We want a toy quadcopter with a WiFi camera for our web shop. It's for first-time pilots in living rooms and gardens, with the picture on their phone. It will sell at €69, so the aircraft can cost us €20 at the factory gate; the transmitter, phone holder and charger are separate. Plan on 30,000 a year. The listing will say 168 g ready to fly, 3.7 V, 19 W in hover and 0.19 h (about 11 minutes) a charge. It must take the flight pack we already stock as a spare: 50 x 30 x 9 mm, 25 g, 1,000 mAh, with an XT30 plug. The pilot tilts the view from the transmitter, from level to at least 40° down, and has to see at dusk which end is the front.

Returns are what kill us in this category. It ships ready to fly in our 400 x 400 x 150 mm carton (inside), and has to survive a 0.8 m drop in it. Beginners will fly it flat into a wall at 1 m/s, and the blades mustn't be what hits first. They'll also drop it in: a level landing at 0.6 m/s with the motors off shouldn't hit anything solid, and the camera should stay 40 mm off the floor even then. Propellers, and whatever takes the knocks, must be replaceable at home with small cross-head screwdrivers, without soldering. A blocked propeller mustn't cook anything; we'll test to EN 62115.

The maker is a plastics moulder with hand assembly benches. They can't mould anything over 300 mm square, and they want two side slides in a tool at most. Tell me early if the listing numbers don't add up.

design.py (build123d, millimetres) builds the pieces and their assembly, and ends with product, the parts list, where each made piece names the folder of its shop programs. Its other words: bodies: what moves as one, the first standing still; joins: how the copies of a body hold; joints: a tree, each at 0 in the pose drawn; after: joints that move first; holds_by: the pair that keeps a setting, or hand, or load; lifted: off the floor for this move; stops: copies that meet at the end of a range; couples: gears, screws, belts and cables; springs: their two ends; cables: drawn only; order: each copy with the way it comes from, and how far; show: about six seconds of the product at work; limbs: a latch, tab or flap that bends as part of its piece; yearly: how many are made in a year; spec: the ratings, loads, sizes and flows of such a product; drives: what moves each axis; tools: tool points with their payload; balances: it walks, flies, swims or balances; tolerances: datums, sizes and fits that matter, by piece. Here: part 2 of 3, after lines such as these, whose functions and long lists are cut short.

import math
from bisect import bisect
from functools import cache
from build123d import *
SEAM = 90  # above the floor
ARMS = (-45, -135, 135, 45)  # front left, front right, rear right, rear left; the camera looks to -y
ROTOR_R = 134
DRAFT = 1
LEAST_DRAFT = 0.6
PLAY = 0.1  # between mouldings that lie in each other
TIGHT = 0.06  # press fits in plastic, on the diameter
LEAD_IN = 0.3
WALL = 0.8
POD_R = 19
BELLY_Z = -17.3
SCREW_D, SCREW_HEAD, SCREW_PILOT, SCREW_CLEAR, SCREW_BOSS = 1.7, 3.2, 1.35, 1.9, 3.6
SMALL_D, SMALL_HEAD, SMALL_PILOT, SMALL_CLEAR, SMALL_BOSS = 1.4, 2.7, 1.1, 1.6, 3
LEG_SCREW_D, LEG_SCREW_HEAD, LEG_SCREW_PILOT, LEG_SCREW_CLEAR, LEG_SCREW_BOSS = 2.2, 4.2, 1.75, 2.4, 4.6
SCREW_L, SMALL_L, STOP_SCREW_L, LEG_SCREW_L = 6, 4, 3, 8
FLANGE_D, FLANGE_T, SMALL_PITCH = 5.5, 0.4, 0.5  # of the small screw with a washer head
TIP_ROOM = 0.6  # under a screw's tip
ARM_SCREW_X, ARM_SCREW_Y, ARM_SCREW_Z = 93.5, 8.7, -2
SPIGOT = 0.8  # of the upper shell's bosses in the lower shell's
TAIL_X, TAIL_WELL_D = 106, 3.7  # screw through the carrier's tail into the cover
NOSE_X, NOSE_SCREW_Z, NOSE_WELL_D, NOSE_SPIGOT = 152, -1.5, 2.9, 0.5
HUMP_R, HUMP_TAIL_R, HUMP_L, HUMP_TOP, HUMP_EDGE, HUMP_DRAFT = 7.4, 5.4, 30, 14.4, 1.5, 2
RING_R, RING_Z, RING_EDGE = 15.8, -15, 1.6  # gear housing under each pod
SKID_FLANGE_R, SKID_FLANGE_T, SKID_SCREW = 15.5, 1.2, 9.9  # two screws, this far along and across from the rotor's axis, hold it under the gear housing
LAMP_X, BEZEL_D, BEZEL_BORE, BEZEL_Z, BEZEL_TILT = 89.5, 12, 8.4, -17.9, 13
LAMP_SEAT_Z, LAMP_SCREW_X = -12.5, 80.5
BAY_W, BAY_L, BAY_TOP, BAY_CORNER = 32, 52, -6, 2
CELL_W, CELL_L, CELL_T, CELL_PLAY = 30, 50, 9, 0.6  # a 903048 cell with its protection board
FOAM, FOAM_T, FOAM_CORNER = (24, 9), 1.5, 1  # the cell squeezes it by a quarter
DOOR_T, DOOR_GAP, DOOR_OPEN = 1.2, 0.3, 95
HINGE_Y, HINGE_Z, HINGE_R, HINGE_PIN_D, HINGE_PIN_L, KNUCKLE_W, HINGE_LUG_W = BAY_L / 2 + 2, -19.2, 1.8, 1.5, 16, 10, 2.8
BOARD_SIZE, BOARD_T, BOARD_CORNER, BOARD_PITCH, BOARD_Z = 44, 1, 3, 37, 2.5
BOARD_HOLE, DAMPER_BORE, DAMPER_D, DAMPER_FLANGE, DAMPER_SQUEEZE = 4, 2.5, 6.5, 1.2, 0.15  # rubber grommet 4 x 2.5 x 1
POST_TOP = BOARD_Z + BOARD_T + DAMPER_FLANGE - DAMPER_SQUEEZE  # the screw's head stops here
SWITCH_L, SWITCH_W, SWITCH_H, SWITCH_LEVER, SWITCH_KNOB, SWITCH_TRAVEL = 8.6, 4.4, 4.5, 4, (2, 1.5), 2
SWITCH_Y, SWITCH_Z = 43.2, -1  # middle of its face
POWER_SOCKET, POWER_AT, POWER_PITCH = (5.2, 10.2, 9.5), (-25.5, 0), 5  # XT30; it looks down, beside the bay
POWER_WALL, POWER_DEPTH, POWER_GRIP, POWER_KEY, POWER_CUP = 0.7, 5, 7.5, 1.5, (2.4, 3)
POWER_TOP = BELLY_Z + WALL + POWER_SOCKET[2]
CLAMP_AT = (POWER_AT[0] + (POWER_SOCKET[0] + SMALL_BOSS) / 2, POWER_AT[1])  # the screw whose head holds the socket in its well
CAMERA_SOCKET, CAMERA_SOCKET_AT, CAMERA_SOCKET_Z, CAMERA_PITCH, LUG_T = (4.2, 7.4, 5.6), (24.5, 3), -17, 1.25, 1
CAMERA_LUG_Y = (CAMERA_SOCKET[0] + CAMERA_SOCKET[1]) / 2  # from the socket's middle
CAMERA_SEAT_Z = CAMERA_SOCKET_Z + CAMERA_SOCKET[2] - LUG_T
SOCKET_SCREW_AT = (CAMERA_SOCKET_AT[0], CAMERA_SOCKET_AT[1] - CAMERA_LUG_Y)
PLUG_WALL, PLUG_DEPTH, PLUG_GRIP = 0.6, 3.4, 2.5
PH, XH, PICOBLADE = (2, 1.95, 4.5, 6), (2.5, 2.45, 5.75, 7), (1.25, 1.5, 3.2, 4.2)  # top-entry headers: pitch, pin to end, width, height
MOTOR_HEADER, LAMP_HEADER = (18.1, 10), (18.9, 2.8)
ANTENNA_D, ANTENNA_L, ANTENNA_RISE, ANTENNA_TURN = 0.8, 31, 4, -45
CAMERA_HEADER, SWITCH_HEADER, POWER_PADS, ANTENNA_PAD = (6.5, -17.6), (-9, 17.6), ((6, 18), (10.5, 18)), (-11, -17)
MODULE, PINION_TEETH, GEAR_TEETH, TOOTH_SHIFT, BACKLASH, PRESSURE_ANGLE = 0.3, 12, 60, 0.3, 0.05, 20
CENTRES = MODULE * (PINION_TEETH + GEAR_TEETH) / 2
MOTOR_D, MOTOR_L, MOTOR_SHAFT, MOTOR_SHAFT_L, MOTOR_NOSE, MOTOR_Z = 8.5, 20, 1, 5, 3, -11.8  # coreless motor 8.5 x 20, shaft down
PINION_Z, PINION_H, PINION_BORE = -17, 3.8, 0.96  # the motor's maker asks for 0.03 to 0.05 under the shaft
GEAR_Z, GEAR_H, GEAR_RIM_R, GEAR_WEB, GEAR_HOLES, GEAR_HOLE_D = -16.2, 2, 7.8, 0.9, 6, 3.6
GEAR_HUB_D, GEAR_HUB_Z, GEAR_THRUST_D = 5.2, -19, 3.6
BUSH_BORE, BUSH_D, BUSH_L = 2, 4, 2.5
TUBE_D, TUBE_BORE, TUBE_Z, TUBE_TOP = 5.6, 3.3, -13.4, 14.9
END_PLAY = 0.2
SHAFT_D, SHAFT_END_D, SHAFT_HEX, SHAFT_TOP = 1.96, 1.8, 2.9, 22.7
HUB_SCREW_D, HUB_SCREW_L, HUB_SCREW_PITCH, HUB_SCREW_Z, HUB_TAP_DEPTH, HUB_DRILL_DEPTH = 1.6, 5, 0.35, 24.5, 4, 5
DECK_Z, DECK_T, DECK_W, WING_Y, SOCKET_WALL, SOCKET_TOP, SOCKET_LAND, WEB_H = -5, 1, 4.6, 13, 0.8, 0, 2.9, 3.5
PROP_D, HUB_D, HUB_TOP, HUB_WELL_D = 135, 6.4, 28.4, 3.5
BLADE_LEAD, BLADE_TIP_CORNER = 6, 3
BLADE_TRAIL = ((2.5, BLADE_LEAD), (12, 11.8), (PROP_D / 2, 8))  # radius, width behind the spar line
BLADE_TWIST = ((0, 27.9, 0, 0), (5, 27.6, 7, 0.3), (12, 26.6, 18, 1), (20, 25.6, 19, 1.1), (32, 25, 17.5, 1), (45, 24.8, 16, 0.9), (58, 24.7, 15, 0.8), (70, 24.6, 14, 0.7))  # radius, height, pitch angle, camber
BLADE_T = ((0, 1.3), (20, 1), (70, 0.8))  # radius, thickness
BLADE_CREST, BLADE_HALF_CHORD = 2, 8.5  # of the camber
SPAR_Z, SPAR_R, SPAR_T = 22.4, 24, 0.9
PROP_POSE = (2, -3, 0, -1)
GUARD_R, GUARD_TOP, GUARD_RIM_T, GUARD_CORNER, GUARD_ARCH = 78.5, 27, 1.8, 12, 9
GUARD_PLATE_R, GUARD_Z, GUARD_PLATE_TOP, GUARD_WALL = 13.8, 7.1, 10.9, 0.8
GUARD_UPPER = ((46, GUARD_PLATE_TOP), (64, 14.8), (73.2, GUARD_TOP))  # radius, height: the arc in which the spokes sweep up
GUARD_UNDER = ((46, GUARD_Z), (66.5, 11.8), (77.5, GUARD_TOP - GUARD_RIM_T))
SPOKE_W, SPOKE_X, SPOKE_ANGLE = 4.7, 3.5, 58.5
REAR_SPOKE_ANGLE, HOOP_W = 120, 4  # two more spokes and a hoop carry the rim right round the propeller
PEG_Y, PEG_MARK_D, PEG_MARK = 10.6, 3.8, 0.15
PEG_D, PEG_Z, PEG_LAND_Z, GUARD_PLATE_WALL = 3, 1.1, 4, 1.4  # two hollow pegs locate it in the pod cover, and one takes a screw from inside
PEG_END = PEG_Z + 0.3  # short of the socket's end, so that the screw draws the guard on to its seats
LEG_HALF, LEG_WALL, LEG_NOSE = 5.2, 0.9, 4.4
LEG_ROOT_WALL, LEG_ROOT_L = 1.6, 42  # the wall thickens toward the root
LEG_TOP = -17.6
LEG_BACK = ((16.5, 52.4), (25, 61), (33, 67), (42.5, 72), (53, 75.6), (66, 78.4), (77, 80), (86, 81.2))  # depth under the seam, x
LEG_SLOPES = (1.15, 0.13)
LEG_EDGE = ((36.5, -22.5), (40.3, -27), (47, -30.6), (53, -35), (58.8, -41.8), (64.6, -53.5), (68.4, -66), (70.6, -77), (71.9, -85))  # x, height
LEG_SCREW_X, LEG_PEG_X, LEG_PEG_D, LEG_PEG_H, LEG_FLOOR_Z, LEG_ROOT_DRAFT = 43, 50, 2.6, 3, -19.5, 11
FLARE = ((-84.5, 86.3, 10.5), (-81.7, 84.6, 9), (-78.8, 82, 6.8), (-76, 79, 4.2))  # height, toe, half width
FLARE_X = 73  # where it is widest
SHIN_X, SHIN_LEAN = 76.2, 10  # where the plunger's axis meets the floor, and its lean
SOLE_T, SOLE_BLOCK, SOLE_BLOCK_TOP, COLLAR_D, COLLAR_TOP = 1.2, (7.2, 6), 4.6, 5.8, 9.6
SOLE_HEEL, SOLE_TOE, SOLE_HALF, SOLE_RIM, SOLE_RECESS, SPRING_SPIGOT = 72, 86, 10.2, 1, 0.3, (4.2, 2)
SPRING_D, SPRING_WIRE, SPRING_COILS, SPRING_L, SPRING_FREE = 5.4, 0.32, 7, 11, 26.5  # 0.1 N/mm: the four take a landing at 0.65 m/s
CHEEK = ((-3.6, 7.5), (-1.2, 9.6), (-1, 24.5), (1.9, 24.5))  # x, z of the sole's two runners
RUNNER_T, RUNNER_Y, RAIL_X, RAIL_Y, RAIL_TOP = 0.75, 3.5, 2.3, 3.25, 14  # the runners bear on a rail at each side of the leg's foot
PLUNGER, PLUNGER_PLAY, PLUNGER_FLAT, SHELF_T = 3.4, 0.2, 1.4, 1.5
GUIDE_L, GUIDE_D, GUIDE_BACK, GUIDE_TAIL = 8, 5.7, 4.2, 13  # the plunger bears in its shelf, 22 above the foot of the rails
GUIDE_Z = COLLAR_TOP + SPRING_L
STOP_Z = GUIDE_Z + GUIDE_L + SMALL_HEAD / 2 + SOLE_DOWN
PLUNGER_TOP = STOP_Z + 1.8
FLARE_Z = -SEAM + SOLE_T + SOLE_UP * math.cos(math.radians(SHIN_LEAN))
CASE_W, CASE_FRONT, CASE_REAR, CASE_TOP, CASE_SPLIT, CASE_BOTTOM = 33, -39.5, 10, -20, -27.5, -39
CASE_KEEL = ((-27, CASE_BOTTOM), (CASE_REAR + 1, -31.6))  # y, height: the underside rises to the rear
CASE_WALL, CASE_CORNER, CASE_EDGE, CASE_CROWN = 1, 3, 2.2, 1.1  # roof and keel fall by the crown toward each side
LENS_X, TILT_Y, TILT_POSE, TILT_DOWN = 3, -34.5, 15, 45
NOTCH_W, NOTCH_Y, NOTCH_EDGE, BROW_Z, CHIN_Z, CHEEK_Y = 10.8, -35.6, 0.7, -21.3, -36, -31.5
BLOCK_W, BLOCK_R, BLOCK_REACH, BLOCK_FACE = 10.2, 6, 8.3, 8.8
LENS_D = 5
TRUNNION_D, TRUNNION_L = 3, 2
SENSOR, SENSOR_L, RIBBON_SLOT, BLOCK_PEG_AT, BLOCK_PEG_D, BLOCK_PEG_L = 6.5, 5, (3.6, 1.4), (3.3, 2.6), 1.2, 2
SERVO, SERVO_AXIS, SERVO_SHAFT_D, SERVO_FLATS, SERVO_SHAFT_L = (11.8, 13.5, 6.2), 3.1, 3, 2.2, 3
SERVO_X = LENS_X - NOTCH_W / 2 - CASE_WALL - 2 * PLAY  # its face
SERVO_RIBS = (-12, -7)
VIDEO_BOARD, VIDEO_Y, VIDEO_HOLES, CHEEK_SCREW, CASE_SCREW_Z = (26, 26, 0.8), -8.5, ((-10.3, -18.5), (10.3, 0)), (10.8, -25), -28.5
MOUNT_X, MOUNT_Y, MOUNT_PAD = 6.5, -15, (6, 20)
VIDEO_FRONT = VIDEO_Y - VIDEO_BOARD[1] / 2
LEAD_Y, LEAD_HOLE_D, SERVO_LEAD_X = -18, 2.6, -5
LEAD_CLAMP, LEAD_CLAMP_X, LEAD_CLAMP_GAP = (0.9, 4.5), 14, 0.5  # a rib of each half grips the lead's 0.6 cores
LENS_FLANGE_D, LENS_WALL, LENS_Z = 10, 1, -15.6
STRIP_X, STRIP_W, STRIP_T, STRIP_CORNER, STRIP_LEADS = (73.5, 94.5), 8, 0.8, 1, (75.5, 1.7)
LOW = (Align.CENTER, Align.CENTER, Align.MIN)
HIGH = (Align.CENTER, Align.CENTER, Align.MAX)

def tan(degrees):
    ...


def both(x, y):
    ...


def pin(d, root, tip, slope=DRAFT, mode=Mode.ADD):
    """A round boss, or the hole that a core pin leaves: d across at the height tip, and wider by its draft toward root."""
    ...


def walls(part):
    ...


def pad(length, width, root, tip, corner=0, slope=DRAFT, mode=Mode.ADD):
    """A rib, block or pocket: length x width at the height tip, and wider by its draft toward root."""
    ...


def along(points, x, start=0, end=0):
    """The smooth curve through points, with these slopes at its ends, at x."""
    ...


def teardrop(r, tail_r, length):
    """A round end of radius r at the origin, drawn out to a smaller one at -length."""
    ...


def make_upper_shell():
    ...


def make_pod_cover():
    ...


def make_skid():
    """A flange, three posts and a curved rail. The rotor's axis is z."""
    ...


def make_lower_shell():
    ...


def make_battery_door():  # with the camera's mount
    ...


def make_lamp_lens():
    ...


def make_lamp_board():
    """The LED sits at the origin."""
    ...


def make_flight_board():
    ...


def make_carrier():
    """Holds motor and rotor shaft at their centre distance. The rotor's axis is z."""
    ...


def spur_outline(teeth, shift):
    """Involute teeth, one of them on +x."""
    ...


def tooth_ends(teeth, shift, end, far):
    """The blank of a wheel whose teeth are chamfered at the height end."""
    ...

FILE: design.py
def make_pinion():
    top = PINION_Z + PINION_H
    with BuildPart() as pinion:
        extrude(Pos(0, 0, PINION_Z) * spur_outline(PINION_TEETH, TOOTH_SHIFT), PINION_H, dir=(0, 0, 1))
        add(tooth_ends(PINION_TEETH, TOOTH_SHIFT, PINION_Z, top), mode=Mode.INTERSECT)
        pin(PINION_BORE, PINION_Z, top, 0, Mode.SUBTRACT)
        pin(PINION_BORE, top, top - LEAD_IN, 30, Mode.SUBTRACT)
    return pinion.part


def make_main_gear():
    thrust = TUBE_Z - END_PLAY
    with BuildPart() as gear:
        extrude(Pos(0, 0, GEAR_Z) * spur_outline(GEAR_TEETH, -TOOTH_SHIFT), GEAR_H, dir=(0, 0, 1))
        add(tooth_ends(GEAR_TEETH, -TOOTH_SHIFT, GEAR_Z + GEAR_H, GEAR_Z), mode=Mode.INTERSECT)
        pin(2 * GEAR_RIM_R, GEAR_Z + GEAR_H, GEAR_Z + GEAR_WEB, mode=Mode.SUBTRACT)
        pin(GEAR_HUB_D, GEAR_Z, GEAR_HUB_Z)
        pin(GEAR_THRUST_D, GEAR_Z, thrust)
        with PolarLocations((GEAR_RIM_R + GEAR_HUB_D / 2) / 2, GEAR_HOLES):
            pin(GEAR_HOLE_D, GEAR_Z, thrust, 0, Mode.SUBTRACT)
        pin(SHAFT_END_D - TIGHT, GEAR_HUB_Z, thrust, 0, Mode.SUBTRACT)
        pin(SHAFT_END_D - TIGHT, thrust, thrust - LEAD_IN, 15, Mode.SUBTRACT)
    return gear.part


def make_rotor_shaft():
    """Hexagon head for the propeller; the stepped end is knurled for the gear."""
    neck, step = TUBE_TOP + END_PLAY, TUBE_Z - END_PLAY
    with BuildPart() as shaft:
        with BuildSketch(Plane.XY.offset(neck)):
            RegularPolygon(SHAFT_HEX / 2, 6, major_radius=False)
        extrude(amount=SHAFT_TOP - neck)
        pin(SHAFT_D, neck, step, 0)
        pin(SHAFT_END_D, step, GEAR_HUB_Z, 0)
        chamfer(shaft.edges().sort_by(Axis.Z)[0], LEAD_IN)
        pin(HUB_SCREW_D, SHAFT_TOP, SHAFT_TOP - HUB_TAP_DEPTH, 0, Mode.SUBTRACT)
        pin(HUB_SCREW_D - HUB_SCREW_PITCH, SHAFT_TOP, SHAFT_TOP - HUB_DRILL_DEPTH, 0, Mode.SUBTRACT)
    return shaft.part


def blade_height(x, y):
    """The blades' middle surface; they lie along x and turn clockwise seen from above."""
    r, behind = abs(x), y if x > 0 else -y
    height, pitch, camber = (along(tuple((row[0], row[k]) for row in BLADE_TWIST), r) for k in (1, 2, 3))
    return height - tan(pitch) * behind - camber * ((behind - BLADE_CREST) / BLADE_HALF_CHORD) ** 2


def blade_sheet(above, below, width=BLADE_TRAIL[1][1] + 2):
    """A twisted sheet wider than both blades, between the heights above(x, y) and below(x, y)."""
    reach = BLADE_TWIST[-1][0]
    sections = []
    for x in (reach * k / 20 for k in range(-20, 21)):
        upper, lower = ([Vector(x, y, height(x, y)) for y in (-width, 0, width)] for height in (above, below))
        curves = [Edge.make_bezier(a, b * 2 - (a + c) / 2, c) for a, b, c in (upper, lower[::-1])]
        sections.append(Wire([curves[0], Edge.make_line(upper[-1], lower[-1]), curves[1], Edge.make_line(lower[0], upper[0])]))
    return Solid.make_loft(sections)


@cache
def make_propeller_cw():
    neck, tip = TUBE_TOP + END_PLAY, PROP_D / 2 - LEAD_IN
    with BuildPart() as spar:
        with BuildSketch(Plane.XZ):
            ridge = [(x, blade_height(x, 0)) for x in (-SPAR_R, -SPAR_R / 2, 0, SPAR_R / 2, SPAR_R)]
            Polygon((HUB_D / 2, SPAR_Z), (SPAR_R - 4, ridge[0][1] - 1.5), *ridge[::-1], (4 - SPAR_R, ridge[0][1] - 1.5), (-HUB_D / 2, SPAR_Z), align=None)
        extrude(amount=SPAR_T, both=True)
        pad(PROP_D, SPAR_T, HUB_TOP, SPAR_Z - 1, mode=Mode.INTERSECT)
    with BuildPart() as propeller:
        add(blade_sheet(*(lambda x, y, side=side: blade_height(x, y) + side * along(BLADE_T, abs(x)) / 2 for side in (1, -1))))
        with BuildSketch() as plan:
            blade = [(tip, -BLADE_LEAD), (tip, BLADE_TRAIL[-1][1]), *BLADE_TRAIL[1::-1]]
            Polygon(*blade, *[(-x, -y) for x, y in blade], align=None)
            fillet([corner for corner in plan.vertices() if abs(corner.X) > BLADE_TRAIL[1][0] + 1], BLADE_TIP_CORNER)
            fillet([corner for corner in plan.vertices() if abs(corner.X) < BLADE_TRAIL[1][0] + 1], 2 * BLADE_TIP_CORNER)
        extrude(amount=2 * HUB_TOP, mode=Mode.INTERSECT)
        add(spar.part)
        pin(HUB_D, BLADE_TWIST[0][1] - PLAY, neck, LEAST_DRAFT)
        pin(HUB_WELL_D, HUB_TOP + 1, HUB_SCREW_Z, mode=Mode.SUBTRACT)
        pin(HUB_SCREW_D + 2 * PLAY, HUB_SCREW_Z, SHAFT_TOP, 0, Mode.SUBTRACT)
        with BuildPart(mode=Mode.SUBTRACT) as socket:
            with BuildSketch(Plane.XY.offset(SHAFT_TOP)):
                RegularPolygon(SHAFT_HEX / 2 + PLAY / 4, 6, major_radius=False)
            extrude(amount=neck - SHAFT_TOP)
            draft(walls(socket), Plane.XY.offset(SHAFT_TOP), LEAST_DRAFT)
    return propeller.part


def make_propeller_ccw():
    with BuildPart() as propeller:
        add(mirror(make_propeller_cw(), Plane.XZ, mode=Mode.PRIVATE))
    return propeller.part


def dish(under, upper, reach, floor=None):
    """A body round the rotor's axis between two of the guard's profiles, or from the upper one down to floor."""
    with BuildPart() as bowl:
        with BuildSketch(Plane.XZ):
            with BuildLine():
                top = TangentArc(upper[0], upper[1], tangent=(1, 0))
                Line((0, upper[0][1]), upper[0])
                TangentArc(upper[1], upper[2], tangent=top % 1)
                if floor is None:
                    low = TangentArc(under[0], under[1], tangent=(1, 0))
                    TangentArc(under[1], under[2], tangent=low % 1)
                    Polyline(upper[2], (reach, upper[2][1]), (reach, under[2][1]), under[2])
                    Polyline(under[0], (0, under[0][1]), (0, upper[0][1]))
                else:
                    Polyline(upper[2], (reach, upper[2][1]), (reach, floor), (0, floor), (0, upper[0][1]))
            make_face()
        revolve(axis=Axis.Z)
    return Rot(0, 0, 180) * bowl.part


def spoke_point(run, aside=0):
    """A point run along the left spoke, and aside to its left."""
    at = Vector(run, aside).rotate(Axis.Z, SPOKE_ANGLE)
    return (at.X + SPOKE_X, at.Y)


def make_guard():
    """A hub plate, five channel spokes and a rim. The rotor's axis is z."""
    rim_z, far = GUARD_TOP - GUARD_RIM_T, GUARD_R + 20
    down = Plane((0, 0, GUARD_PLATE_TOP), z_dir=(0, 0, -1))
    with BuildPart() as outline:
        with BuildSketch() as fan:
            edge = [spoke_point(run, SPOKE_W / 2) for run in (0, 2 * far)]
            Polygon(*[(x, -y) for x, y in edge], *edge[::-1], align=None)
            with Locations(Rot(0, 0, 180)):
                Circle(GUARD_R, mode=Mode.INTERSECT)
            fillet([corner for corner in fan.vertices() if abs(corner.Y) > GUARD_R / 2], GUARD_CORNER)
        extrude(amount=GUARD_TOP + 1)
        draft(walls(outline), down, LEAST_DRAFT)
    with BuildPart() as window:
        with BuildSketch():
            apex = (SPOKE_X + SPOKE_W / 2 / tan(SPOKE_ANGLE / 2), SPOKE_W / 2)
            Polygon(apex, (far + 20, SPOKE_W / 2), spoke_point(far + 20, -SPOKE_W / 2), align=None)
        extrude(amount=rim_z + PLAY)
        draft(walls(window), Plane.XY.offset(GUARD_PLATE_TOP), LEAST_DRAFT)
        fillet(window.edges().group_by(Axis.Z)[-1].sort_by_distance((0, 0, rim_z))[:2], GUARD_ARCH)
    with BuildPart() as channels:
        for x, angle, end in ((0, 0, GUARD_R - 6), (SPOKE_X, SPOKE_ANGLE, GUARD_R - 13), (SPOKE_X, -SPOKE_ANGLE, GUARD_R - 13), (0, REAR_SPOKE_ANGLE, GUARD_R - 6), (0, -REAR_SPOKE_ANGLE, GUARD_R - 6)):
            with Locations(Location((x, 0), angle)), Locations(((GUARD_PLATE_R + end) / 2, 0)):
                pad(end - GUARD_PLATE_R, SPOKE_W - 2 * GUARD_WALL - 0.6, 0, GUARD_TOP, slope=LEAST_DRAFT)
        add(dish(None, [(r + k * GUARD_WALL / 2, z - GUARD_WALL * (k < 2)) for k, (r, z) in enumerate(GUARD_UPPER)], far, 1), mode=Mode.INTERSECT)
    with BuildPart() as rear:
        with Locations(Location((0, 0), REAR_SPOKE_ANGLE), Location((0, 0), -REAR_SPOKE_ANGLE)), Locations(((PEG_Y + GUARD_R) / 2, 0)):
            pad(GUARD_R - PEG_Y - 1, SPOKE_W, GUARD_TOP + 1, GUARD_Z - 1, slope=LEAST_DRAFT)
        add(dish(GUARD_UNDER, GUARD_UPPER, far), mode=Mode.INTERSECT)
    with BuildPart() as hoop:
        pin(2 * GUARD_R, GUARD_TOP, rim_z)
        pin(2 * (GUARD_R - HOOP_W), GUARD_TOP, rim_z, mode=Mode.SUBTRACT)
    with BuildPart() as plate:
        pin(2 * GUARD_PLATE_R, GUARD_PLATE_TOP, GUARD_Z)
    with BuildPart() as guard:
        add(dish(GUARD_UNDER, GUARD_UPPER, far))
        add(outline.part, mode=Mode.INTERSECT)
        add([rear.part, hoop.part])
        add([window.part, mirror(window.part, Plane.XZ, mode=Mode.PRIVATE)], mode=Mode.SUBTRACT)
        add(plate.part)
        add(channels.part, mode=Mode.SUBTRACT)
        with BuildPart(mode=Mode.SUBTRACT) as slot:  # goes over the cover's hump
            extrude(Pos(0, 0, GUARD_Z) * teardrop(HUMP_R, HUMP_TAIL_R, HUMP_L), GUARD_PLATE_TOP - GUARD_Z, dir=(0, 0, 1))
            draft(walls(slot), Plane.XY.offset(GUARD_PLATE_TOP), DRAFT)
        with BuildPart(mode=Mode.SUBTRACT):
            with BuildSketch(Plane.XY.offset(GUARD_Z)):
                Circle(GUARD_PLATE_R - GUARD_PLATE_WALL)
                add(teardrop(HUMP_R + GUARD_PLATE_WALL, HUMP_TAIL_R + GUARD_PLATE_WALL, HUMP_L), mode=Mode.SUBTRACT)
                Rectangle(PEG_D + 2 * GUARD_PLATE_WALL, 2 * GUARD_PLATE_R, mode=Mode.SUBTRACT)
            extrude(amount=GUARD_PLATE_TOP - GUARD_Z - GUARD_PLATE_WALL, taper=DRAFT)
        with Locations(*both(0, PEG_Y)):
            pin(PEG_D, GUARD_Z, PEG_LAND_Z, LEAST_DRAFT)
            pin(PEG_D, PEG_LAND_Z, PEG_END + LEAD_IN, 0)
            pin(PEG_D - 2 * LEAD_IN, PEG_END + LEAD_IN, PEG_END, 45)
            pin(PEG_MARK_D, GUARD_PLATE_TOP, GUARD_PLATE_TOP - PEG_MARK, mode=Mode.SUBTRACT)
            pin(SMALL_PILOT, PEG_END, PEG_Z + SCREW_L + TIP_ROOM, 0, Mode.SUBTRACT)
    return guard.part


SHIN = Location((SHIN_X, 0, -SEAM), (0, -SHIN_LEAN, 0))  # the plunger's axis is its z


def shin_section(z, back, nose, half):
    """A level section of the leg: a rounded back, and flanks that open toward the body."""
    x, flank = back - nose, 1.5 * POD_R
    arc = [Vector(x + nose * math.sin(k * math.pi / 8), half * math.cos(k * math.pi / 8), z) for k in range(9)]
    ends = [Vector(x - flank, side * (half + flank * tan(LEAST_DRAFT)), z) for side in (1, -1)]
    ways = [Vector(nose, -nose * tan(LEAST_DRAFT)) * (math.pi / 8), Vector(-nose, -nose * tan(LEAST_DRAFT)) * (math.pi / 8)]
    return Wire([Edge.make_spline(arc, ways, parameters=list(range(9)), scale=False), *(Edge.make_line(a, b) for a, b in zip((arc[-1], *ends[::-1]), (*ends[::-1], arc[0])))])


def leg_body(inset):
    """Shank and flared foot, before the open side is trimmed."""
    shank = []
    for k in range(21):
        depth = LEG_BACK[0][0] + (LEG_BACK[-1][0] - LEG_BACK[0][0]) * k / 20
        back, ahead = (along(LEG_BACK, d, *LEG_SLOPES) for d in (depth, depth + PLAY))
        stretch = math.hypot(1, (ahead - back) / PLAY)
        wall = inset * (1 + (LEG_ROOT_WALL / LEG_WALL - 1) * max(1 - (depth - LEG_BACK[0][0]) / LEG_ROOT_L, 0) ** 2)
        shank.append(shin_section(-depth, back - wall * stretch, (LEG_NOSE - wall) * stretch, LEG_HALF - wall))
    flare = [shin_section(z, toe - 1.3 * inset, toe - 1.3 * inset - FLARE_X, half - 1.3 * inset) for z, toe, half in FLARE]
    with BuildPart() as body:
        add([Solid.make_loft(shank), Solid.make_loft(flare)])
    return body.part


def leg_side(shift=0):
    """All that lies outboard of the leg's open side."""
    with BuildPart() as side:
        with BuildSketch(Plane.XZ):
            with BuildLine():
                edge = Spline([(x + shift, z) for x, z in LEG_EDGE])
                Polyline(edge @ 1, (ROTOR_R, LEG_EDGE[-1][1]), (ROTOR_R, 0), (LEG_EDGE[0][0] + shift + LEG_EDGE[0][1] * tan(SHIN_LEAN), 0), edge @ 0)
            make_face()
        extrude(amount=POD_R, both=True)
    return side.part


def guide_tube():
    """The plunger's guide, about the shin's axis. Its mouth seats the spring; above its shelf its sides run out into the leg's back."""
    lean, top, slot = POD_R * tan(LEAST_DRAFT), GUIDE_Z + GUIDE_L, PLUNGER + 3 * PLUNGER_PLAY
    with BuildPart() as tube:
        with BuildSketch(Plane.XY.offset(GUIDE_Z - 1)):
            add(teardrop(GUIDE_D / 2, GUIDE_D / 2 + lean, POD_R), rotation=180)
        extrude(amount=GUIDE_L + GUIDE_TAIL + 2)
        with BuildSketch(Plane.XZ):
            tail = [(POD_R, top + GUIDE_TAIL), (LEG_NOSE + 1, top + GUIDE_TAIL), (-1, top + PLAY), (-1, top - tan(LEAST_DRAFT))]
            Polygon((-POD_R, GUIDE_Z + lean), (POD_R, GUIDE_Z - lean), *tail, (-POD_R, top - lean), align=None)
        extrude(amount=POD_R, both=True, mode=Mode.INTERSECT)
        with Locations(Location((0, 0, top + POD_R / 2), (0, 90, 0))):
            pad(POD_R - 2 * lean, slot - 2 * lean, -POD_R, POD_R, slope=LEAST_DRAFT, mode=Mode.SUBTRACT)
    return tube.part


def guide_bore():
    """The guide is cored out toward the leg's back, and bears on the plunger in a shelf at its top."""
    shelf, bore = GUIDE_Z + GUIDE_L - SHELF_T, PLUNGER + PLUNGER_PLAY
    with BuildPart() as room:
        with Locations(((GUIDE_BACK - bore / 2 - PLAY) / 2, 0)):
            pad(GUIDE_BACK + bore / 2 + PLAY, bore + 2 * PLAY, GUIDE_Z - 1, shelf, bore / 2, LEAST_DRAFT)
        pin(bore, shelf, shelf + SHELF_T + LEAD_IN, 0)
        pin(bore, shelf, shelf + PLAY, 40)
    return room.part


def foot_rails():
    """The leg's flanks run on down inside the flare, each with a rail that faces the open side."""
    flank, lean = LEG_HALF - LEG_WALL, POD_R * tan(LEAST_DRAFT)
    with BuildPart() as rails:
        with BuildSketch():
            half = [(-POD_R, LEG_HALF - lean), (-POD_R, flank + lean / 2), (RAIL_X, flank - PLAY / 2), (RAIL_X, RAIL_Y), (POD_R, RAIL_Y - lean), (POD_R, LEG_HALF + lean)]
            for side in (1, -1):
                Polygon(*[(x, side * y) for x, y in half[::-side]], align=None)
        extrude(amount=RAIL_TOP + 1)
        with BuildSketch(Plane.XZ):
            Polygon((-POD_R, 0), (POD_R, 0), (POD_R, RAIL_TOP + lean), (-POD_R, RAIL_TOP - lean), align=None)
        extrude(amount=POD_R, both=True, mode=Mode.INTERSECT)
    return rails.part


def make_leg():
    with BuildPart() as channel:
        add(leg_body(LEG_WALL))
        split(bisect_by=Plane.XY.offset(LEG_FLOOR_Z), keep=Keep.BOTTOM)
        with Locations(SHIN):
            add([guide_tube(), foot_rails()], mode=Mode.SUBTRACT)
    with BuildPart() as leg:
        add(leg_body(0))
        add(channel.part, mode=Mode.SUBTRACT)
        add(leg_side(), mode=Mode.INTERSECT)
        with Locations((0, 0, LEG_TOP)):
            Box(2 * ROTOR_R, ROTOR_R, LEG_TOP - FLARE_Z, align=HIGH, mode=Mode.INTERSECT)
        with Locations((LEG_SCREW_X, 0)):
            pin(LEG_SCREW_CLEAR, LEG_TOP, LEG_FLOOR_Z, LEG_ROOT_DRAFT, Mode.SUBTRACT)
        with Locations((LEG_PEG_X, 0)):  # clocks the leg
            pin(LEG_PEG_D, LEG_TOP, LEG_TOP + LEG_PEG_H, LEG_ROOT_DRAFT)
        with Locations(SHIN):
            add(guide_bore(), mode=Mode.SUBTRACT)
    return leg.part


def make_sole():
    """Sole plate, block with two runners, collar and plunger, whose axis is z."""
    floor, runner_top = Plane(Rot(0, SHIN_LEAN, 0)), CHEEK[-1][1]
    with BuildPart() as sole:
        for inset, z, mode in ((0, 0, Mode.ADD), (SOLE_RIM, SOLE_T - SOLE_RECESS, Mode.SUBTRACT)):
            with BuildSketch(floor.offset(z)):
                with Locations((FLARE_X - SHIN_X, 0)):
                    Ellipse(SOLE_TOE - FLARE_X - inset, SOLE_HALF - inset)
                with Locations((SOLE_HEEL - SHIN_X + inset, 0)):
                    Rectangle(POD_R, 2 * POD_R, align=(Align.MIN, Align.CENTER), mode=Mode.INTERSECT)
            extrude(amount=SOLE_T / floor.z_dir.Z, dir=(0, 0, 1), mode=mode)
        with BuildPart():
            with BuildSketch(Plane.XZ):
                heel, toe = (CHEEK[0][0] - PLAY, -1), (CHEEK[-1][0] + (runner_top + 1) * tan(LEAST_DRAFT), -1)
                Polygon(heel, toe, *CHEEK[::-1], align=None)
            extrude(amount=LEG_HALF, both=True)
            with BuildPart(mode=Mode.INTERSECT):
                with Locations(*both(0, RUNNER_Y)):
                    pad(POD_R, RUNNER_T, -1, runner_top, slope=LEAST_DRAFT)
            pad(*SOLE_BLOCK, -1, SOLE_BLOCK_TOP)
            split(bisect_by=floor.offset(SOLE_RECESS))
        pin(COLLAR_D, SOLE_BLOCK_TOP, COLLAR_TOP)
        with Locations(((CHEEK[-2][0] + CHEEK[-1][0]) / 2, 0)):  # ties the runners to the collar
            pad(PLUNGER - SOLE_RIM, 2 * RUNNER_Y, SOLE_BLOCK_TOP, COLLAR_TOP - LEAD_IN)
        pin(SPRING_SPIGOT[0], COLLAR_TOP, COLLAR_TOP + SPRING_SPIGOT[1])
        pin(PLUNGER, COLLAR_TOP, runner_top, LEAST_DRAFT)
        pin(PLUNGER, runner_top, PLUNGER_TOP, 0)
        chamfer(sole.edges().sort_by(Axis.Z)[-1], 2 * LEAD_IN)
        pad(SOLE_BLOCK[0] - 2 * SOLE_RIM, SOLE_BLOCK[1] - SOLE_RIM, -2, SOLE_BLOCK_TOP - SOLE_RIM, mode=Mode.SUBTRACT)  # cored out
        pin(COLLAR_D - 2 * SOLE_RIM, 0, COLLAR_TOP - SOLE_RIM, mode=Mode.SUBTRACT)
        pin(PLUNGER / 2, 0, COLLAR_TOP + 2 * SPRING_SPIGOT[1], mode=Mode.SUBTRACT)
        with Locations(Location((-PLUNGER_FLAT, 0, STOP_Z), (0, 90, 0))):  # seat and pilot of the stop screw
            Box(SMALL_HEAD + 2 * PLAY, PLUNGER, PLUNGER, align=HIGH, mode=Mode.SUBTRACT)
            Cylinder(SMALL_PILOT / 2, PLUNGER, align=LOW, mode=Mode.SUBTRACT)
    return sole.part


def make_foot_spring():
    with BuildPart() as spring:
        Cylinder(SPRING_D / 2, SPRING_L, align=LOW)
        Cylinder(SPRING_D / 2 - SPRING_WIRE, SPRING_L, align=LOW, mode=Mode.SUBTRACT)
    return spring.part


def case_body(side, inset):
    """The camera's outside above (side 1) or below (-1) its split, or the room inset from it."""
    with BuildPart() as body:
        front, rear = CASE_FRONT - 1, CASE_REAR + 1
        far = [(front, CASE_TOP), (rear, CASE_TOP)] if side > 0 else [(front, CASE_BOTTOM), *CASE_KEEL]
        for x in (-0.6 * CASE_W, 0, 0.6 * CASE_W):
            with BuildSketch(Plane.YZ.offset(x)):
                with BuildLine():
                    ridge = [(y, z - side * (inset + CASE_CROWN * (2 * x / CASE_W) ** 2)) for y, z in far]
                    if side > 0:
                        Polyline(ridge)
                    else:
                        FilletPolyline(ridge, radius=2 * CASE_W)
                    Polyline(ridge[-1], (rear, CASE_SPLIT - side), (front, CASE_SPLIT - side), ridge[0])
                make_face()
        loft()
        with Locations((0, (CASE_FRONT + CASE_REAR) / 2)):
            narrow = 2 * (inset + POD_R * tan(DRAFT))
            pad(CASE_W - narrow, CASE_REAR - CASE_FRONT - narrow, CASE_SPLIT, CASE_SPLIT + side * POD_R, CASE_CORNER - inset, mode=Mode.INTERSECT)
        outer = [face for face in body.faces() if side * face.normal_at().Z > 0.5]
        fillet([edge for face in outer for edge in face.edges() if sum(edge in other.edges() for other in outer) == 1], CASE_EDGE - inset)
    return body.part


def case_half(side):
    """What both halves of the camera case share: walls, the lens's notch, the servo's cradle and the bearing of the lens block."""
    end = CASE_SPLIT + side * POD_R
    with BuildPart() as room:
        add(case_body(side, CASE_WALL))
        with Locations((LENS_X, CHEEK_Y - POD_R / 2)):
            pad(NOTCH_W + 2 * CASE_WALL + 2 * PLAY, POD_R, end, CASE_SPLIT, slope=LEAST_DRAFT, mode=Mode.SUBTRACT)
        for x in SERVO_RIBS:
            with Locations((x, TILT_Y - SERVO_AXIS + SERVO[1] / 2)):
                pad(CASE_WALL, SERVO[1] + 3 * CASE_WALL, end, CASE_SPLIT, slope=LEAST_DRAFT, mode=Mode.SUBTRACT)
        with Locations((LEAD_CLAMP_X, LEAD_Y)):
            pad(*LEAD_CLAMP, end, CASE_SPLIT + side * LEAD_CLAMP_GAP / 2, slope=LEAST_DRAFT, mode=Mode.SUBTRACT)
        with Locations((SERVO_X - SERVO[0] / 2, TILT_Y - SERVO_AXIS + SERVO[1] / 2)):
            pad(SERVO[0] + PLAY, SERVO[1] + PLAY, CASE_SPLIT, CASE_SPLIT + side * SERVO[2] / 2, 1)
    with BuildPart() as half:
        add(case_body(side, 0))
        add(room.part, mode=Mode.SUBTRACT)
        with Locations((LENS_X, NOTCH_Y - POD_R / 2)):
            pad(NOTCH_W, POD_R, end, CASE_SPLIT, slope=LEAST_DRAFT, mode=Mode.SUBTRACT)
        with Locations(Location((LENS_X, CASE_FRONT - PLAY, CASE_SPLIT), (90, 0, 0))):  # breaks the notch's edges
            pad(NOTCH_W, 2 * POD_R, 0, -NOTCH_EDGE - PLAY, slope=45, mode=Mode.SUBTRACT)
        with Locations((LENS_X, CHEEK_Y)):
            pad(NOTCH_W - 2 * PLAY, 2 * (CHEEK_Y - NOTCH_Y) + 1, CASE_SPLIT, BROW_Z if side > 0 else CHIN_Z, slope=LEAST_DRAFT, mode=Mode.SUBTRACT)
        with Locations(Location((LENS_X, TILT_Y, CASE_SPLIT), (0, 90, 0))):
            Cylinder(TRUNNION_D / 2 + PLAY, NOTCH_W + 4 * CASE_WALL, mode=Mode.SUBTRACT)
        with Locations(Location((CASE_W / 2, LEAD_Y, CASE_SPLIT), (0, 90, 0))):  # the lead's way out
            Cylinder(LEAD_HOLE_D / 2, 4 * CASE_WALL, mode=Mode.SUBTRACT)
    return half.part


def make_camera_top():
    ceiling = CASE_TOP - CASE_WALL
    with BuildPart() as top:
        add(case_half(1))
        with Locations((MOUNT_X, MOUNT_Y), (-MOUNT_X, MOUNT_Y)):  # flat seats for the door's mount
            pad(*MOUNT_PAD, ceiling + PLAY, CASE_TOP, 2)
        for places, z in ((VIDEO_HOLES, CASE_SPLIT + VIDEO_BOARD[2]), ([CHEEK_SCREW], CASE_SPLIT - SPIGOT / 2)):
            with Locations(*places):
                pin(SCREW_BOSS, ceiling, z)
                pin(SCREW_PILOT, z, CASE_SCREW_Z + SCREW_L + TIP_ROOM, 0, Mode.SUBTRACT)
        with Locations((MOUNT_X, MOUNT_Y), (-MOUNT_X, MOUNT_Y)):
            floor = CASE_TOP + DOOR_T - SMALL_L - TIP_ROOM
            pin(SMALL_BOSS, ceiling, floor)
            pin(SMALL_PILOT, CASE_TOP, floor, 0, Mode.SUBTRACT)
    return top.part


def make_camera_bottom():
    screws = (*VIDEO_HOLES, CHEEK_SCREW)
    with BuildPart() as towers:
        with Locations(*screws):
            pin(TAIL_WELL_D + 2 * CASE_WALL, CASE_BOTTOM, CASE_SPLIT)
        add(case_body(-1, CASE_WALL / 2), mode=Mode.INTERSECT)
    with BuildPart() as bottom:
        add(case_half(-1))
        add(towers.part)
        with Locations(*screws):
            pin(TAIL_WELL_D - 2 * PLAY, CASE_BOTTOM - 1, CASE_SCREW_Z, mode=Mode.SUBTRACT)
            pin(SCREW_CLEAR, CASE_SCREW_Z, CASE_SPLIT, 0, Mode.SUBTRACT)
        with Locations(CHEEK_SCREW):
            pin(SCREW_BOSS + PLAY, CASE_SPLIT, CASE_SPLIT - SPIGOT / 2, mode=Mode.SUBTRACT)
    return bottom.part


def block_body(inset):
    """The upper half of the lens block, a drum on x with a nose toward -y."""
    r, reach, half = BLOCK_R - inset, BLOCK_REACH - inset, BLOCK_FACE / 2 - inset
    with BuildPart() as body:
        with BuildSketch(Plane.YZ):
            with BuildLine():
                Polyline((r, 0), (-reach, 0), (-reach + half * tan(DRAFT), half), (-1, math.sqrt(r * r - 1)))
                RadiusArc((-1, math.sqrt(r * r - 1)), (r, 0), r)
            make_face()
        extrude(amount=BLOCK_W, both=True)
        pad(BLOCK_W - 2 * inset - 2 * (BLOCK_R + 1) * tan(DRAFT), 3 * BLOCK_REACH, 0, BLOCK_R + 1, mode=Mode.INTERSECT)
        if not inset:
            fillet([edge for edge in body.edges() if edge.center().Y < 1 - reach and edge.center().Z > PLAY], 2 * LEAD_IN)
    return body.part


def block_half():
    sensor_back = SENSOR_L + CASE_WALL - BLOCK_REACH + 2 * PLAY
    with BuildPart() as room:
        add(block_body(CASE_WALL))
        with Locations((-BLOCK_W / 2, 0)):
            pad(BLOCK_W - SENSOR - 2 * PLAY, 2 * BLOCK_REACH, BLOCK_R, -1, mode=Mode.SUBTRACT)
        with Locations((BLOCK_W / 2, 0)):
            pad(BLOCK_W - SENSOR - 2 * PLAY, 2 * BLOCK_REACH, BLOCK_R, -1, mode=Mode.SUBTRACT)
        with Locations((0, sensor_back + CASE_WALL / 2)):
            pad(BLOCK_W, CASE_WALL, BLOCK_R, RIBBON_SLOT[1] / 2, mode=Mode.SUBTRACT)
        with Locations(*[(side * BLOCK_PEG_AT[0], BLOCK_PEG_AT[1]) for side in (1, -1)]):
            pin(BLOCK_PEG_D + 2 * CASE_WALL, BLOCK_R, -1, mode=Mode.SUBTRACT)
    with BuildPart() as half:
        add(block_body(0))
        with BuildSketch(Plane.YZ.offset(BLOCK_W / 2 - LEAD_IN)):
            Circle(TRUNNION_D / 2)
            Rectangle(TRUNNION_D, TRUNNION_D, align=(Align.CENTER, Align.MIN), mode=Mode.INTERSECT)
        extrude(amount=TRUNNION_L + LEAD_IN)
        add(room.part, mode=Mode.SUBTRACT)
        with Locations(Location((0, -BLOCK_REACH, 0), (90, 0, 0))):
            Cylinder(LENS_D / 2 + PLAY / 2, 3 * CASE_WALL, mode=Mode.SUBTRACT)
        with Locations((0, BLOCK_R)):
            Box(RIBBON_SLOT[0], 3 * CASE_WALL, RIBBON_SLOT[1], mode=Mode.SUBTRACT)
        with BuildSketch(Plane.YZ.offset(-BLOCK_W / 2)):  # takes the two flats of the servo's output
            Circle(SERVO_SHAFT_D / 2)
            Rectangle(SERVO_SHAFT_D, SERVO_FLATS, mode=Mode.INTERSECT)
        extrude(amount=BLOCK_W / 4, mode=Mode.SUBTRACT)
    return half.part


def make_lens_block_top():
    with BuildPart() as top:
        add(block_half())
        with Locations(*[(side * BLOCK_PEG_AT[0], BLOCK_PEG_AT[1]) for side in (1, -1)]):
            pin(BLOCK_PEG_D - PLAY, 0, -BLOCK_PEG_L, 0)
    return top.part


def make_lens_block_bottom():
    with BuildPart() as bottom:
        add(mirror(block_half(), Plane.XY, mode=Mode.PRIVATE))
        with Locations(*[(side * BLOCK_PEG_AT[0], BLOCK_PEG_AT[1]) for side in (1, -1)]):
            pin(BLOCK_PEG_D, 0, -BLOCK_PEG_L - LEAD_IN, 0, Mode.SUBTRACT)
    return bottom.part

def pan_screw(d, length, head_d, head_h, point):
    with BuildPart() as screw:
        Cylinder(head_d / 2, head_h, align=LOW)
        fillet(screw.edges().sort_by(Axis.Z)[-1], head_h / 2)
        pin(d, 0, point - length, 0)
        with Locations((0, 0, -length)):
            Cone(d / 2 - min(point, 0.4 * d), d / 2, point, align=LOW)
        with BuildSketch(Plane.XY.offset(head_h)):  # cross recess
            for turn in (0, 90):
                Rectangle(d, d / 4, rotation=turn)
        extrude(amount=-0.6 * head_h, mode=Mode.SUBTRACT)
    return screw.part


def make_shell_screw():
    return pan_screw(SCREW_D, SCREW_L, SCREW_HEAD, 1.4, 0.8 * SCREW_D)


def make_small_screw():
    return pan_screw(SMALL_D, SMALL_L, SMALL_HEAD, 1.15, 0.8 * SMALL_D)


def make_stop_screw():
    return pan_screw(SMALL_D, STOP_SCREW_L, SMALL_HEAD, 1.15, 0.8 * SMALL_D)


def make_leg_screw():
    return pan_screw(LEG_SCREW_D, LEG_SCREW_L, LEG_SCREW_HEAD, 1.8, 0.8 * LEG_SCREW_D)


def make_flanged_screw():
    with BuildPart() as screw:
        add(pan_screw(SMALL_D, SCREW_L, SMALL_HEAD, 1.3, 0.8 * SMALL_D))
        Cylinder(FLANGE_D / 2, FLANGE_T, align=LOW)
    return screw.part


def make_propeller_screw():
    return pan_screw(HUB_SCREW_D, HUB_SCREW_L, SCREW_HEAD, 1.3, 0.2)


def make_hinge_pin():
    with BuildPart() as dowel:
        Cylinder(HINGE_PIN_D / 2, HINGE_PIN_L, align=LOW)
        chamfer(dowel.edges().filter_by(GeomType.CIRCLE), 2 * PLAY)
    return dowel.part


def make_bush():
    with BuildPart() as bush:
        Cylinder(BUSH_D / 2, BUSH_L, align=LOW)
        chamfer(bush.edges().filter_by(GeomType.CIRCLE), 2 * PLAY)
        Hole(BUSH_BORE / 2)
    return bush.part


def make_board_damper():
    """The board lies in its groove, from z = 0 up."""
    with BuildPart() as grommet:
        with Locations((0, 0, -DAMPER_FLANGE), (0, 0, BOARD_T)):
            Cylinder(DAMPER_D / 2, DAMPER_FLANGE, align=LOW)
        fillet(grommet.edges().filter_by(GeomType.CIRCLE), 0.4 * DAMPER_FLANGE)
        Cylinder(BOARD_HOLE / 2, BOARD_T, align=LOW)
        Hole(DAMPER_BORE / 2)
    return grommet.part


def make_motor_can():
    """The front face lies on z = 0 and the shaft points up."""
    with BuildPart() as can:
        Cylinder(MOTOR_D / 2, MOTOR_L, align=HIGH)
        fillet(can.edges().sort_by(Axis.Z)[-1], 0.4)
        Cylinder(MOTOR_NOSE / 2, 0.5, align=LOW)
        pin(MOTOR_D - 1, -MOTOR_L, 0.4 - MOTOR_L, 0, Mode.SUBTRACT)  # the rear cap lies inside the rim
        pin(MOTOR_SHAFT + TIGHT, 1, 2 - MOTOR_L, 0, Mode.SUBTRACT)
    return can.part


def make_motor_shaft():
    with BuildPart() as shaft:
        pin(MOTOR_SHAFT, 3 - MOTOR_L, MOTOR_SHAFT_L, 0)
        chamfer(shaft.edges().sort_by(Axis.Z)[-1], PLAY)
    return shaft.part


def make_battery():
    with BuildPart() as cell:
        Box(CELL_W, CELL_L, CELL_T, align=LOW)
        fillet(cell.edges().filter_by(Axis.Y), CELL_T / 4)
    return cell.part


def make_foam_pad():
    with BuildPart() as foam:
        with BuildSketch():
            RectangleRounded(*FOAM, FOAM_CORNER)
        extrude(amount=FOAM_T)
    return foam.part


def socket(size):
    """A shrouded socket that stands on z = 0 and opens upward, with a keyway in one wall."""
    with BuildPart() as shroud:
        Box(*size, align=LOW)
        pad(size[0] - 2 * PLUG_WALL, size[1] - 2 * PLUG_WALL, size[2], size[2] - PLUG_DEPTH, slope=0, mode=Mode.SUBTRACT)
        with Locations((size[0] / 2 - PLUG_WALL, 0)):
            pad(PLUG_WALL, 1.4, size[2], size[2] - PLUG_DEPTH, slope=0, mode=Mode.SUBTRACT)
    return shroud.part


def plug(size):
    """The keyed plug in that socket."""
    with BuildPart() as housing:
        pad(size[0] - 2 * PLUG_WALL + TIGHT / 3, size[1] - 2 * PLUG_WALL + TIGHT / 3, size[2] - PLUG_DEPTH, size[2] + PLUG_GRIP, slope=0)
        with Locations((size[0] / 2 - PLUG_WALL, 0)):
            pad(PLUG_WALL - PLAY, 1.2, size[2] - PLUG_DEPTH, size[2] + PLUG_GRIP, slope=0)
    return housing.part


def header_size(series, poles):
    pitch, end, width, height = series
    return (width, (poles - 1) * pitch + 2 * end, height)


def make_header():
    return socket(header_size(PH, 4))


def make_lead_plug():
    return plug(header_size(PH, 4))


def make_switch_header():
    return socket(header_size(PH, 2))


def make_switch_plug():
    return plug(header_size(PH, 2))


def make_motor_header():
    return socket(header_size(XH, 2))


def make_motor_plug():
    return plug(header_size(XH, 2))


def make_lamp_header():
    return socket(header_size(PICOBLADE, 2))


def make_lamp_plug():
    return plug(header_size(PICOBLADE, 2))


def make_camera_socket():
    with BuildPart() as body:
        add(socket(CAMERA_SOCKET))
        with BuildSketch():  # mounting lug
            with Locations((0, CAMERA_LUG_Y)):
                Rectangle(CAMERA_SOCKET[0], CAMERA_SOCKET[0])
                Circle(SMALL_CLEAR / 2, mode=Mode.SUBTRACT)
        extrude(amount=LUG_T)
    return body.part


def make_camera_plug():
    return plug(CAMERA_SOCKET)


def xt30(inset, root, tip, mode=Mode.ADD):
    """The XT30's outline, keyed by two chamfers."""
    with BuildPart() as housing:
        with BuildSketch(Plane.XY.offset(root)) as outline:
            Rectangle(POWER_SOCKET[0] - 2 * inset, POWER_SOCKET[1] - 2 * inset)
            chamfer(outline.vertices().group_by(Axis.Y)[0], POWER_KEY - inset / 2)
        extrude(amount=tip - root)
    add(housing.part, mode=mode)


def make_battery_socket():
    """Its rim lies on z = 0, and it opens downward."""
    with BuildPart() as body:
        xt30(0, 0, POWER_SOCKET[2])
        xt30(POWER_WALL, 0, POWER_DEPTH, Mode.SUBTRACT)
        with Locations(*both(0, POWER_PITCH / 2)):  # sleeved solder cups
            pin(POWER_CUP[0], POWER_SOCKET[2], POWER_SOCKET[2] + POWER_CUP[1], 0)
    return body.part


def make_battery_plug():
    with BuildPart() as body:
        xt30(POWER_WALL - TIGHT / 6, -WALL, POWER_DEPTH)
        xt30(0, -WALL - POWER_GRIP, -WALL)
        with Locations(*both(0, POWER_PITCH / 2)):
            pin(POWER_CUP[0], -WALL - POWER_GRIP, -WALL - POWER_GRIP - POWER_CUP[1], 0)
    return body.part


def make_switch_body():
    """Its face lies on z = 0; the lever points up and slides along x."""
    with BuildPart() as body:
        Box(SWITCH_L, SWITCH_W, SWITCH_H, align=HIGH)
        Box(SWITCH_KNOB[0] + SWITCH_TRAVEL, SWITCH_KNOB[1] + 2 * PLAY, 2, mode=Mode.SUBTRACT)
        with Locations((0, 0, -SWITCH_H)), GridLocations(SWITCH_TRAVEL, 0, 3, 1):
            Box(0.6, 0.4, 2.5, align=HIGH)
    return body.part


def make_switch_lever():
    with BuildPart() as lever:
        with Locations((-SWITCH_TRAVEL / 2, 0)):
            pad(*SWITCH_KNOB, PLAY / 2 - 1, SWITCH_LEVER, slope=0)
    return lever.part


def make_antenna():
    """A quarter wave of insulated wire."""
    with BuildPart() as antenna:
        with BuildLine(Plane.XZ):
            FilletPolyline((0, 0), (0, ANTENNA_RISE), (ANTENNA_L - ANTENNA_RISE, ANTENNA_RISE), radius=3 * ANTENNA_D)
        with BuildSketch():
            Circle(ANTENNA_D / 2)
        sweep()
    return antenna.part


def make_servo_case():
    """The output's axis is x, and the face lies on x = 0."""
    with BuildPart() as case:
        with Locations((-SERVO[0] / 2, SERVO[1] / 2 - SERVO_AXIS)):
            Box(*SERVO)
        fillet(case.edges().filter_by(Axis.Z), 1)
        with Locations(Rot(0, 90, 0)):
            Cylinder(SERVO_SHAFT_D / 2 + PLAY / 4, 2 * SERVO_SHAFT_L, mode=Mode.SUBTRACT)
    return case.part


def make_servo_output():
    with BuildPart() as output:
        with Locations(Rot(0, 90, 0)):
            Cylinder(SERVO_SHAFT_D / 2, 2 * SERVO_SHAFT_L - PLAY)
        with Locations(*[(LENS_X - BLOCK_W / 2 - SERVO_X, 0, side * (SERVO_FLATS + SERVO_SHAFT_D) / 2) for side in (1, -1)]):
            Box(SERVO_SHAFT_L, SERVO_SHAFT_D, SERVO_SHAFT_D, align=(Align.MIN, Align.CENTER, Align.CENTER), mode=Mode.SUBTRACT)
    return output.part


def make_image_sensor():
    """Sensor and lens in one holder, placed as in the lens block."""
    front = CASE_WALL + PLAY - BLOCK_REACH
    with BuildPart() as module:
        with Locations(Location((0, front, 0), (90, 0, 0))):
            Box(SENSOR, SENSOR, SENSOR_L, align=HIGH)
            Cylinder(LENS_D / 2, CASE_WALL + 2 * PLAY, align=LOW)
            pin(LENS_D / 4, CASE_WALL + 2 * PLAY, CASE_WALL - PLAY, 45, Mode.SUBTRACT)
    return module.part


def make_video_board():
    """WiFi video module: encoder, shielded radio, and connectors for ribbon, servo and lead."""
    with BuildPart() as module:
        with BuildSketch():
            with Locations((0, VIDEO_Y)):
                RectangleRounded(*VIDEO_BOARD[:2], 1.5)
            with Locations(*VIDEO_HOLES):
                Circle(SCREW_CLEAR / 2, mode=Mode.SUBTRACT)
        extrude(amount=VIDEO_BOARD[2])
        for at, size in (((-1, -12), (8, 7, 1)), ((-4, -1.5), (12, 10, 1.8)), ((LENS_X, VIDEO_FRONT + 2), (9, 3, 1.2)), ((SERVO_LEAD_X, VIDEO_FRONT + 2), (4, 3, 2.2))):
            with Locations((*at, VIDEO_BOARD[2])):
                Box(*size, align=LOW)
        with Locations((VIDEO_BOARD[0] / 2 - 1.5, LEAD_Y)):
            Box(3.5, 6, 2.6)
    return module.part


BODY = Pos(0, 0, SEAM)
ARM = [BODY * Rot(0, 0, angle) for angle in ARMS]
POD = [arm * Pos(ROTOR_R, 0) for arm in ARM]
ROTOR = [pod * Rot(0, 0, angle) for pod, angle in zip(POD, PROP_POSE)]
MOTOR = [pod * Location((-CENTRES, 0, MOTOR_Z), (180, 0, 0)) for pod in POD]
FOOT = [arm * SHIN for arm in ARM]
LAMP = [arm * Pos(LAMP_X, 0) for arm in ARM]
STRIP = Location((0, 0, LAMP_SEAT_Z + LENS_WALL + STRIP_T), (180, 0, 0))
BOARD = BODY * Pos(0, 0, BOARD_Z)
POSTS = [(x * BOARD_PITCH / 2, y * BOARD_PITCH / 2) for x in (1, -1) for y in (1, -1)]
MOTOR_HEADERS, LAMP_HEADERS = ([(math.copysign(x, math.cos(math.radians(a))), math.copysign(y, a), 180 * (a < 0)) for a in ARMS] for x, y in (MOTOR_HEADER, LAMP_HEADER))  # x, y, turn
MOTOR_PLUGS, LAMP_PLUGS = ([BOARD * Location((x, y, BOARD_T), turn) for x, y, turn in places] for places in (MOTOR_HEADERS, LAMP_HEADERS))
LEAD_PLUG = BOARD * Location((*CAMERA_HEADER, BOARD_T), 90)
SWITCH_PLUG = BOARD * Location((*SWITCH_HEADER, BOARD_T), 90)
SWITCH = BODY * Location((0, SWITCH_Y, SWITCH_Z), (-90, 0, 0))
POWER = BODY * Pos(*POWER_AT, BELLY_Z + WALL)
CAMERA_PLUG = BODY * Location((*CAMERA_SOCKET_AT, CAMERA_SOCKET_Z + CAMERA_SOCKET[2]), (180, 0, 0))
SERVO_AT = BODY * Pos(SERVO_X, TILT_Y, CASE_SPLIT)
LENS = BODY * Location((LENS_X, TILT_Y, CASE_SPLIT), (TILT_POSE, 0, 0))
UPWARD = Rot(180, 0, 0)  # a screw that is driven from below

if __name__ == "__main__":
    pod_cover, guard, carrier, bush, motor_can, motor_shaft = make_pod_cover(), make_guard(), make_carrier(), make_bush(), make_motor_can(), make_motor_shaft()
    pinion, main_gear, rotor_shaft, propeller_cw, propeller_ccw = make_pinion(), make_main_gear(), make_rotor_shaft(), make_propeller_cw(), make_propeller_ccw()
    leg, sole, foot_spring, lamp_lens, lamp_board, board_damper = make_leg(), make_sole(), make_foot_spring(), make_lamp_lens(), make_lamp_board(), make_board_damper()
    shell_screw, small_screw, stop_screw, propeller_screw = make_shell_screw(), make_small_screw(), make_stop_screw(), make_propeller_screw()
    leg_screw, flanged_screw, skid = make_leg_screw(), make_flanged_screw(), make_skid()
    motor_header, motor_plug, lamp_header, lamp_plug = make_motor_header(), make_motor_plug(), make_lamp_header(), make_lamp_plug()
    assembly = Compound(children=[
        BODY * make_lower_shell(),  # Lower shell-1
        BODY * make_upper_shell(),  # Upper shell-1
        *[arm * pod_cover for arm in ARM],  # Pod cover
        *[pod * guard for pod in POD],  # Guard
        *[pod * Pos(0, PEG_Y, PEG_Z) * UPWARD * flanged_screw for pod in POD],  # Guard screw
        *[pod * carrier for pod in POD],  # Carrier
        *[pod * Pos(0, 0, z) * bush for pod in POD for z in (TUBE_Z, TUBE_TOP - BUSH_L)],  # Bush
        *[motor * motor_can for motor in MOTOR],  # Motor can
        *[motor * motor_shaft for motor in MOTOR],  # Motor shaft
        *[pod * Location((-CENTRES, 0), 180 / PINION_TEETH) * pinion for pod in POD],  # Pinion
        *[pod * main_gear for pod in POD],  # Main gear
        *[rotor * rotor_shaft for rotor in ROTOR],  # Rotor shaft
        *[rotor * propeller_cw for rotor in ROTOR[0::2]],  # Propeller CW
        *[rotor * propeller_ccw for rotor in ROTOR[1::2]],  # Propeller CCW
        *[rotor * Pos(0, 0, HUB_SCREW_Z) * propeller_screw for rotor in ROTOR],  # Propeller screw
        *[arm * leg for arm in ARM],  # Leg
        *[foot * sole for foot in FOOT],  # Sole
        *[foot * Pos(0, 0, COLLAR_TOP) * foot_spring for foot in FOOT],  # Foot spring
        *[foot * Location((-PLUNGER_FLAT, 0, STOP_Z), (0, -90, 0)) * stop_screw for foot in FOOT],  # Stop screw
        *[arm * Pos(LEG_SCREW_X, 0, LEG_FLOOR_Z) * UPWARD * leg_screw for arm in ARM],  # Leg screw
        *[pod * skid for pod in POD],  # Skid
        *[pod * Pos(*at, RING_Z - SKID_FLANGE_T) * UPWARD * small_screw for pod in POD for at in both(SKID_SCREW, SKID_SCREW)],  # Skid screw
        *[arm * Pos(*at, ARM_SCREW_Z) * UPWARD * shell_screw for arm in ARM for at in both(ARM_SCREW_X, ARM_SCREW_Y)],  # Shell screw
        *[arm * Pos(TAIL_X, 0, DECK_Z - DECK_T) * UPWARD * shell_screw for arm in ARM],  # Cover screw
        *[arm * Pos(NOSE_X, 0, NOSE_SCREW_Z) * UPWARD * small_screw for arm in ARM],  # Nose screw
        *[pod * Pos(*at, DECK_Z + DECK_T) * small_screw for pod in POD for at in both(0, WING_Y)],  # Carrier screw
        *[lamp * lamp_lens for lamp in LAMP],  # Lamp lens
        *[lamp * STRIP * lamp_board for lamp in LAMP[:2]],  # Blue lamp board
        *[lamp * STRIP * lamp_board for lamp in LAMP[2:]],  # Red lamp board
        *[arm * Pos(LAMP_SCREW_X, 0, STRIP.position.Z) * small_screw for arm in ARM],  # Lamp screw
        BOARD * make_flight_board(),  # Flight board-1
        BOARD * Location((*ANTENNA_PAD, BOARD_T), ANTENNA_TURN) * make_antenna(),  # Antenna-1
        *[BOARD * Pos(*at) * board_damper for at in POSTS],  # Board damper
        *[BODY * Pos(*at, POST_TOP) * flanged_screw for at in POSTS],  # Board screw
        *[place * motor_header for place in MOTOR_PLUGS],  # Motor header
        *[place * motor_plug for place in MOTOR_PLUGS],  # Motor plug
        *[place * lamp_header for place in LAMP_PLUGS],  # Lamp header
        *[place * lamp_plug for place in LAMP_PLUGS],  # Lamp plug
        LEAD_PLUG * make_header(),  # Header-1
        LEAD_PLUG * make_lead_plug(),  # Lead plug-1
        SWITCH_PLUG * make_switch_header(),  # Switch header-1
        SWITCH_PLUG * make_switch_plug(),  # Switch plug-1
        SWITCH * make_switch_body(),  # Switch body-1
        SWITCH * make_switch_lever(),  # Switch lever-1
        POWER * make_battery_socket(),  # Battery socket-1
        POWER * make_battery_plug(),  # Battery plug-1
        BODY * Pos(*CLAMP_AT, POWER_TOP) * flanged_screw,  # Clamp screw-1
        BODY * Pos(0, 0, BAY_TOP - CELL_T) * make_battery(),  # Battery-1
        BODY * Pos(0, 0, BELLY_Z + DOOR_T) * make_foam_pad(),  # Foam pad-1
        BODY * make_battery_door(),  # Battery door-1
        BODY * Location((-HINGE_PIN_L / 2, HINGE_Y, HINGE_Z), (0, 90, 0)) * make_hinge_pin(),  # Hinge pin-1
        CAMERA_PLUG * make_camera_socket(),  # Camera socket-1
        CAMERA_PLUG * make_camera_plug(),  # Camera plug-1
        BODY * Pos(*SOCKET_SCREW_AT, CAMERA_SEAT_Z + LUG_T) * small_screw,  # Socket screw-1
        BODY * make_camera_top(),  # Camera top-1
        BODY * make_camera_bottom(),  # Camera bottom-1
        BODY * Pos(0, 0, CASE_SPLIT) * make_video_board(),  # Video board-1
        *[BODY * Pos(*at, CASE_SCREW_Z) * UPWARD * shell_screw for at in (*VIDEO_HOLES, CHEEK_SCREW)],  # Case screw
        *[BODY * Pos(x, MOUNT_Y, CASE_TOP + DOOR_T) * small_screw for x in (MOUNT_X, -MOUNT_X)],  # Mount screw
        SERVO_AT * make_servo_case(),  # Servo case-1
        SERVO_AT * Rot(TILT_POSE, 0, 0) * make_servo_output(),  # Servo output-1
        LENS * make_lens_block_top(),  # Lens block top-1
        LENS * make_lens_block_bottom(),  # Lens block bottom-1
        LENS * make_image_sensor(),  # Image sensor-1
    ])


def point(place, x=0, y=0, z=0):
    return list((place * Pos(x, y, z)).position)


def way(place, x, y, z):
    return list(((place * Pos(x, y, z)).position - place.position).normalized())


def each(name, count=4):
    return [f"{name}-{n}" for n in range(1, count + 1)]


def run(body, place, *stations):
    """Points and directions of a cable, given in a place on a body."""
    return [[body, point(place, *at), way(place, *heading)] for at, heading in stations]


def wire(d, colour, through):
    return {"d": d, "finish": f"{colour} plastic", "through": through}


def plug_top(series):
    return BOARD_Z + BOARD_T + series[3] + PLUG_GRIP


def pole_at(arm, header, series, pole):
    """Where a wire enters a two-pole plug, along and across its arm."""
    return point(arm.inverse() * header, y=(0.5 - pole) * series[0])[:2]
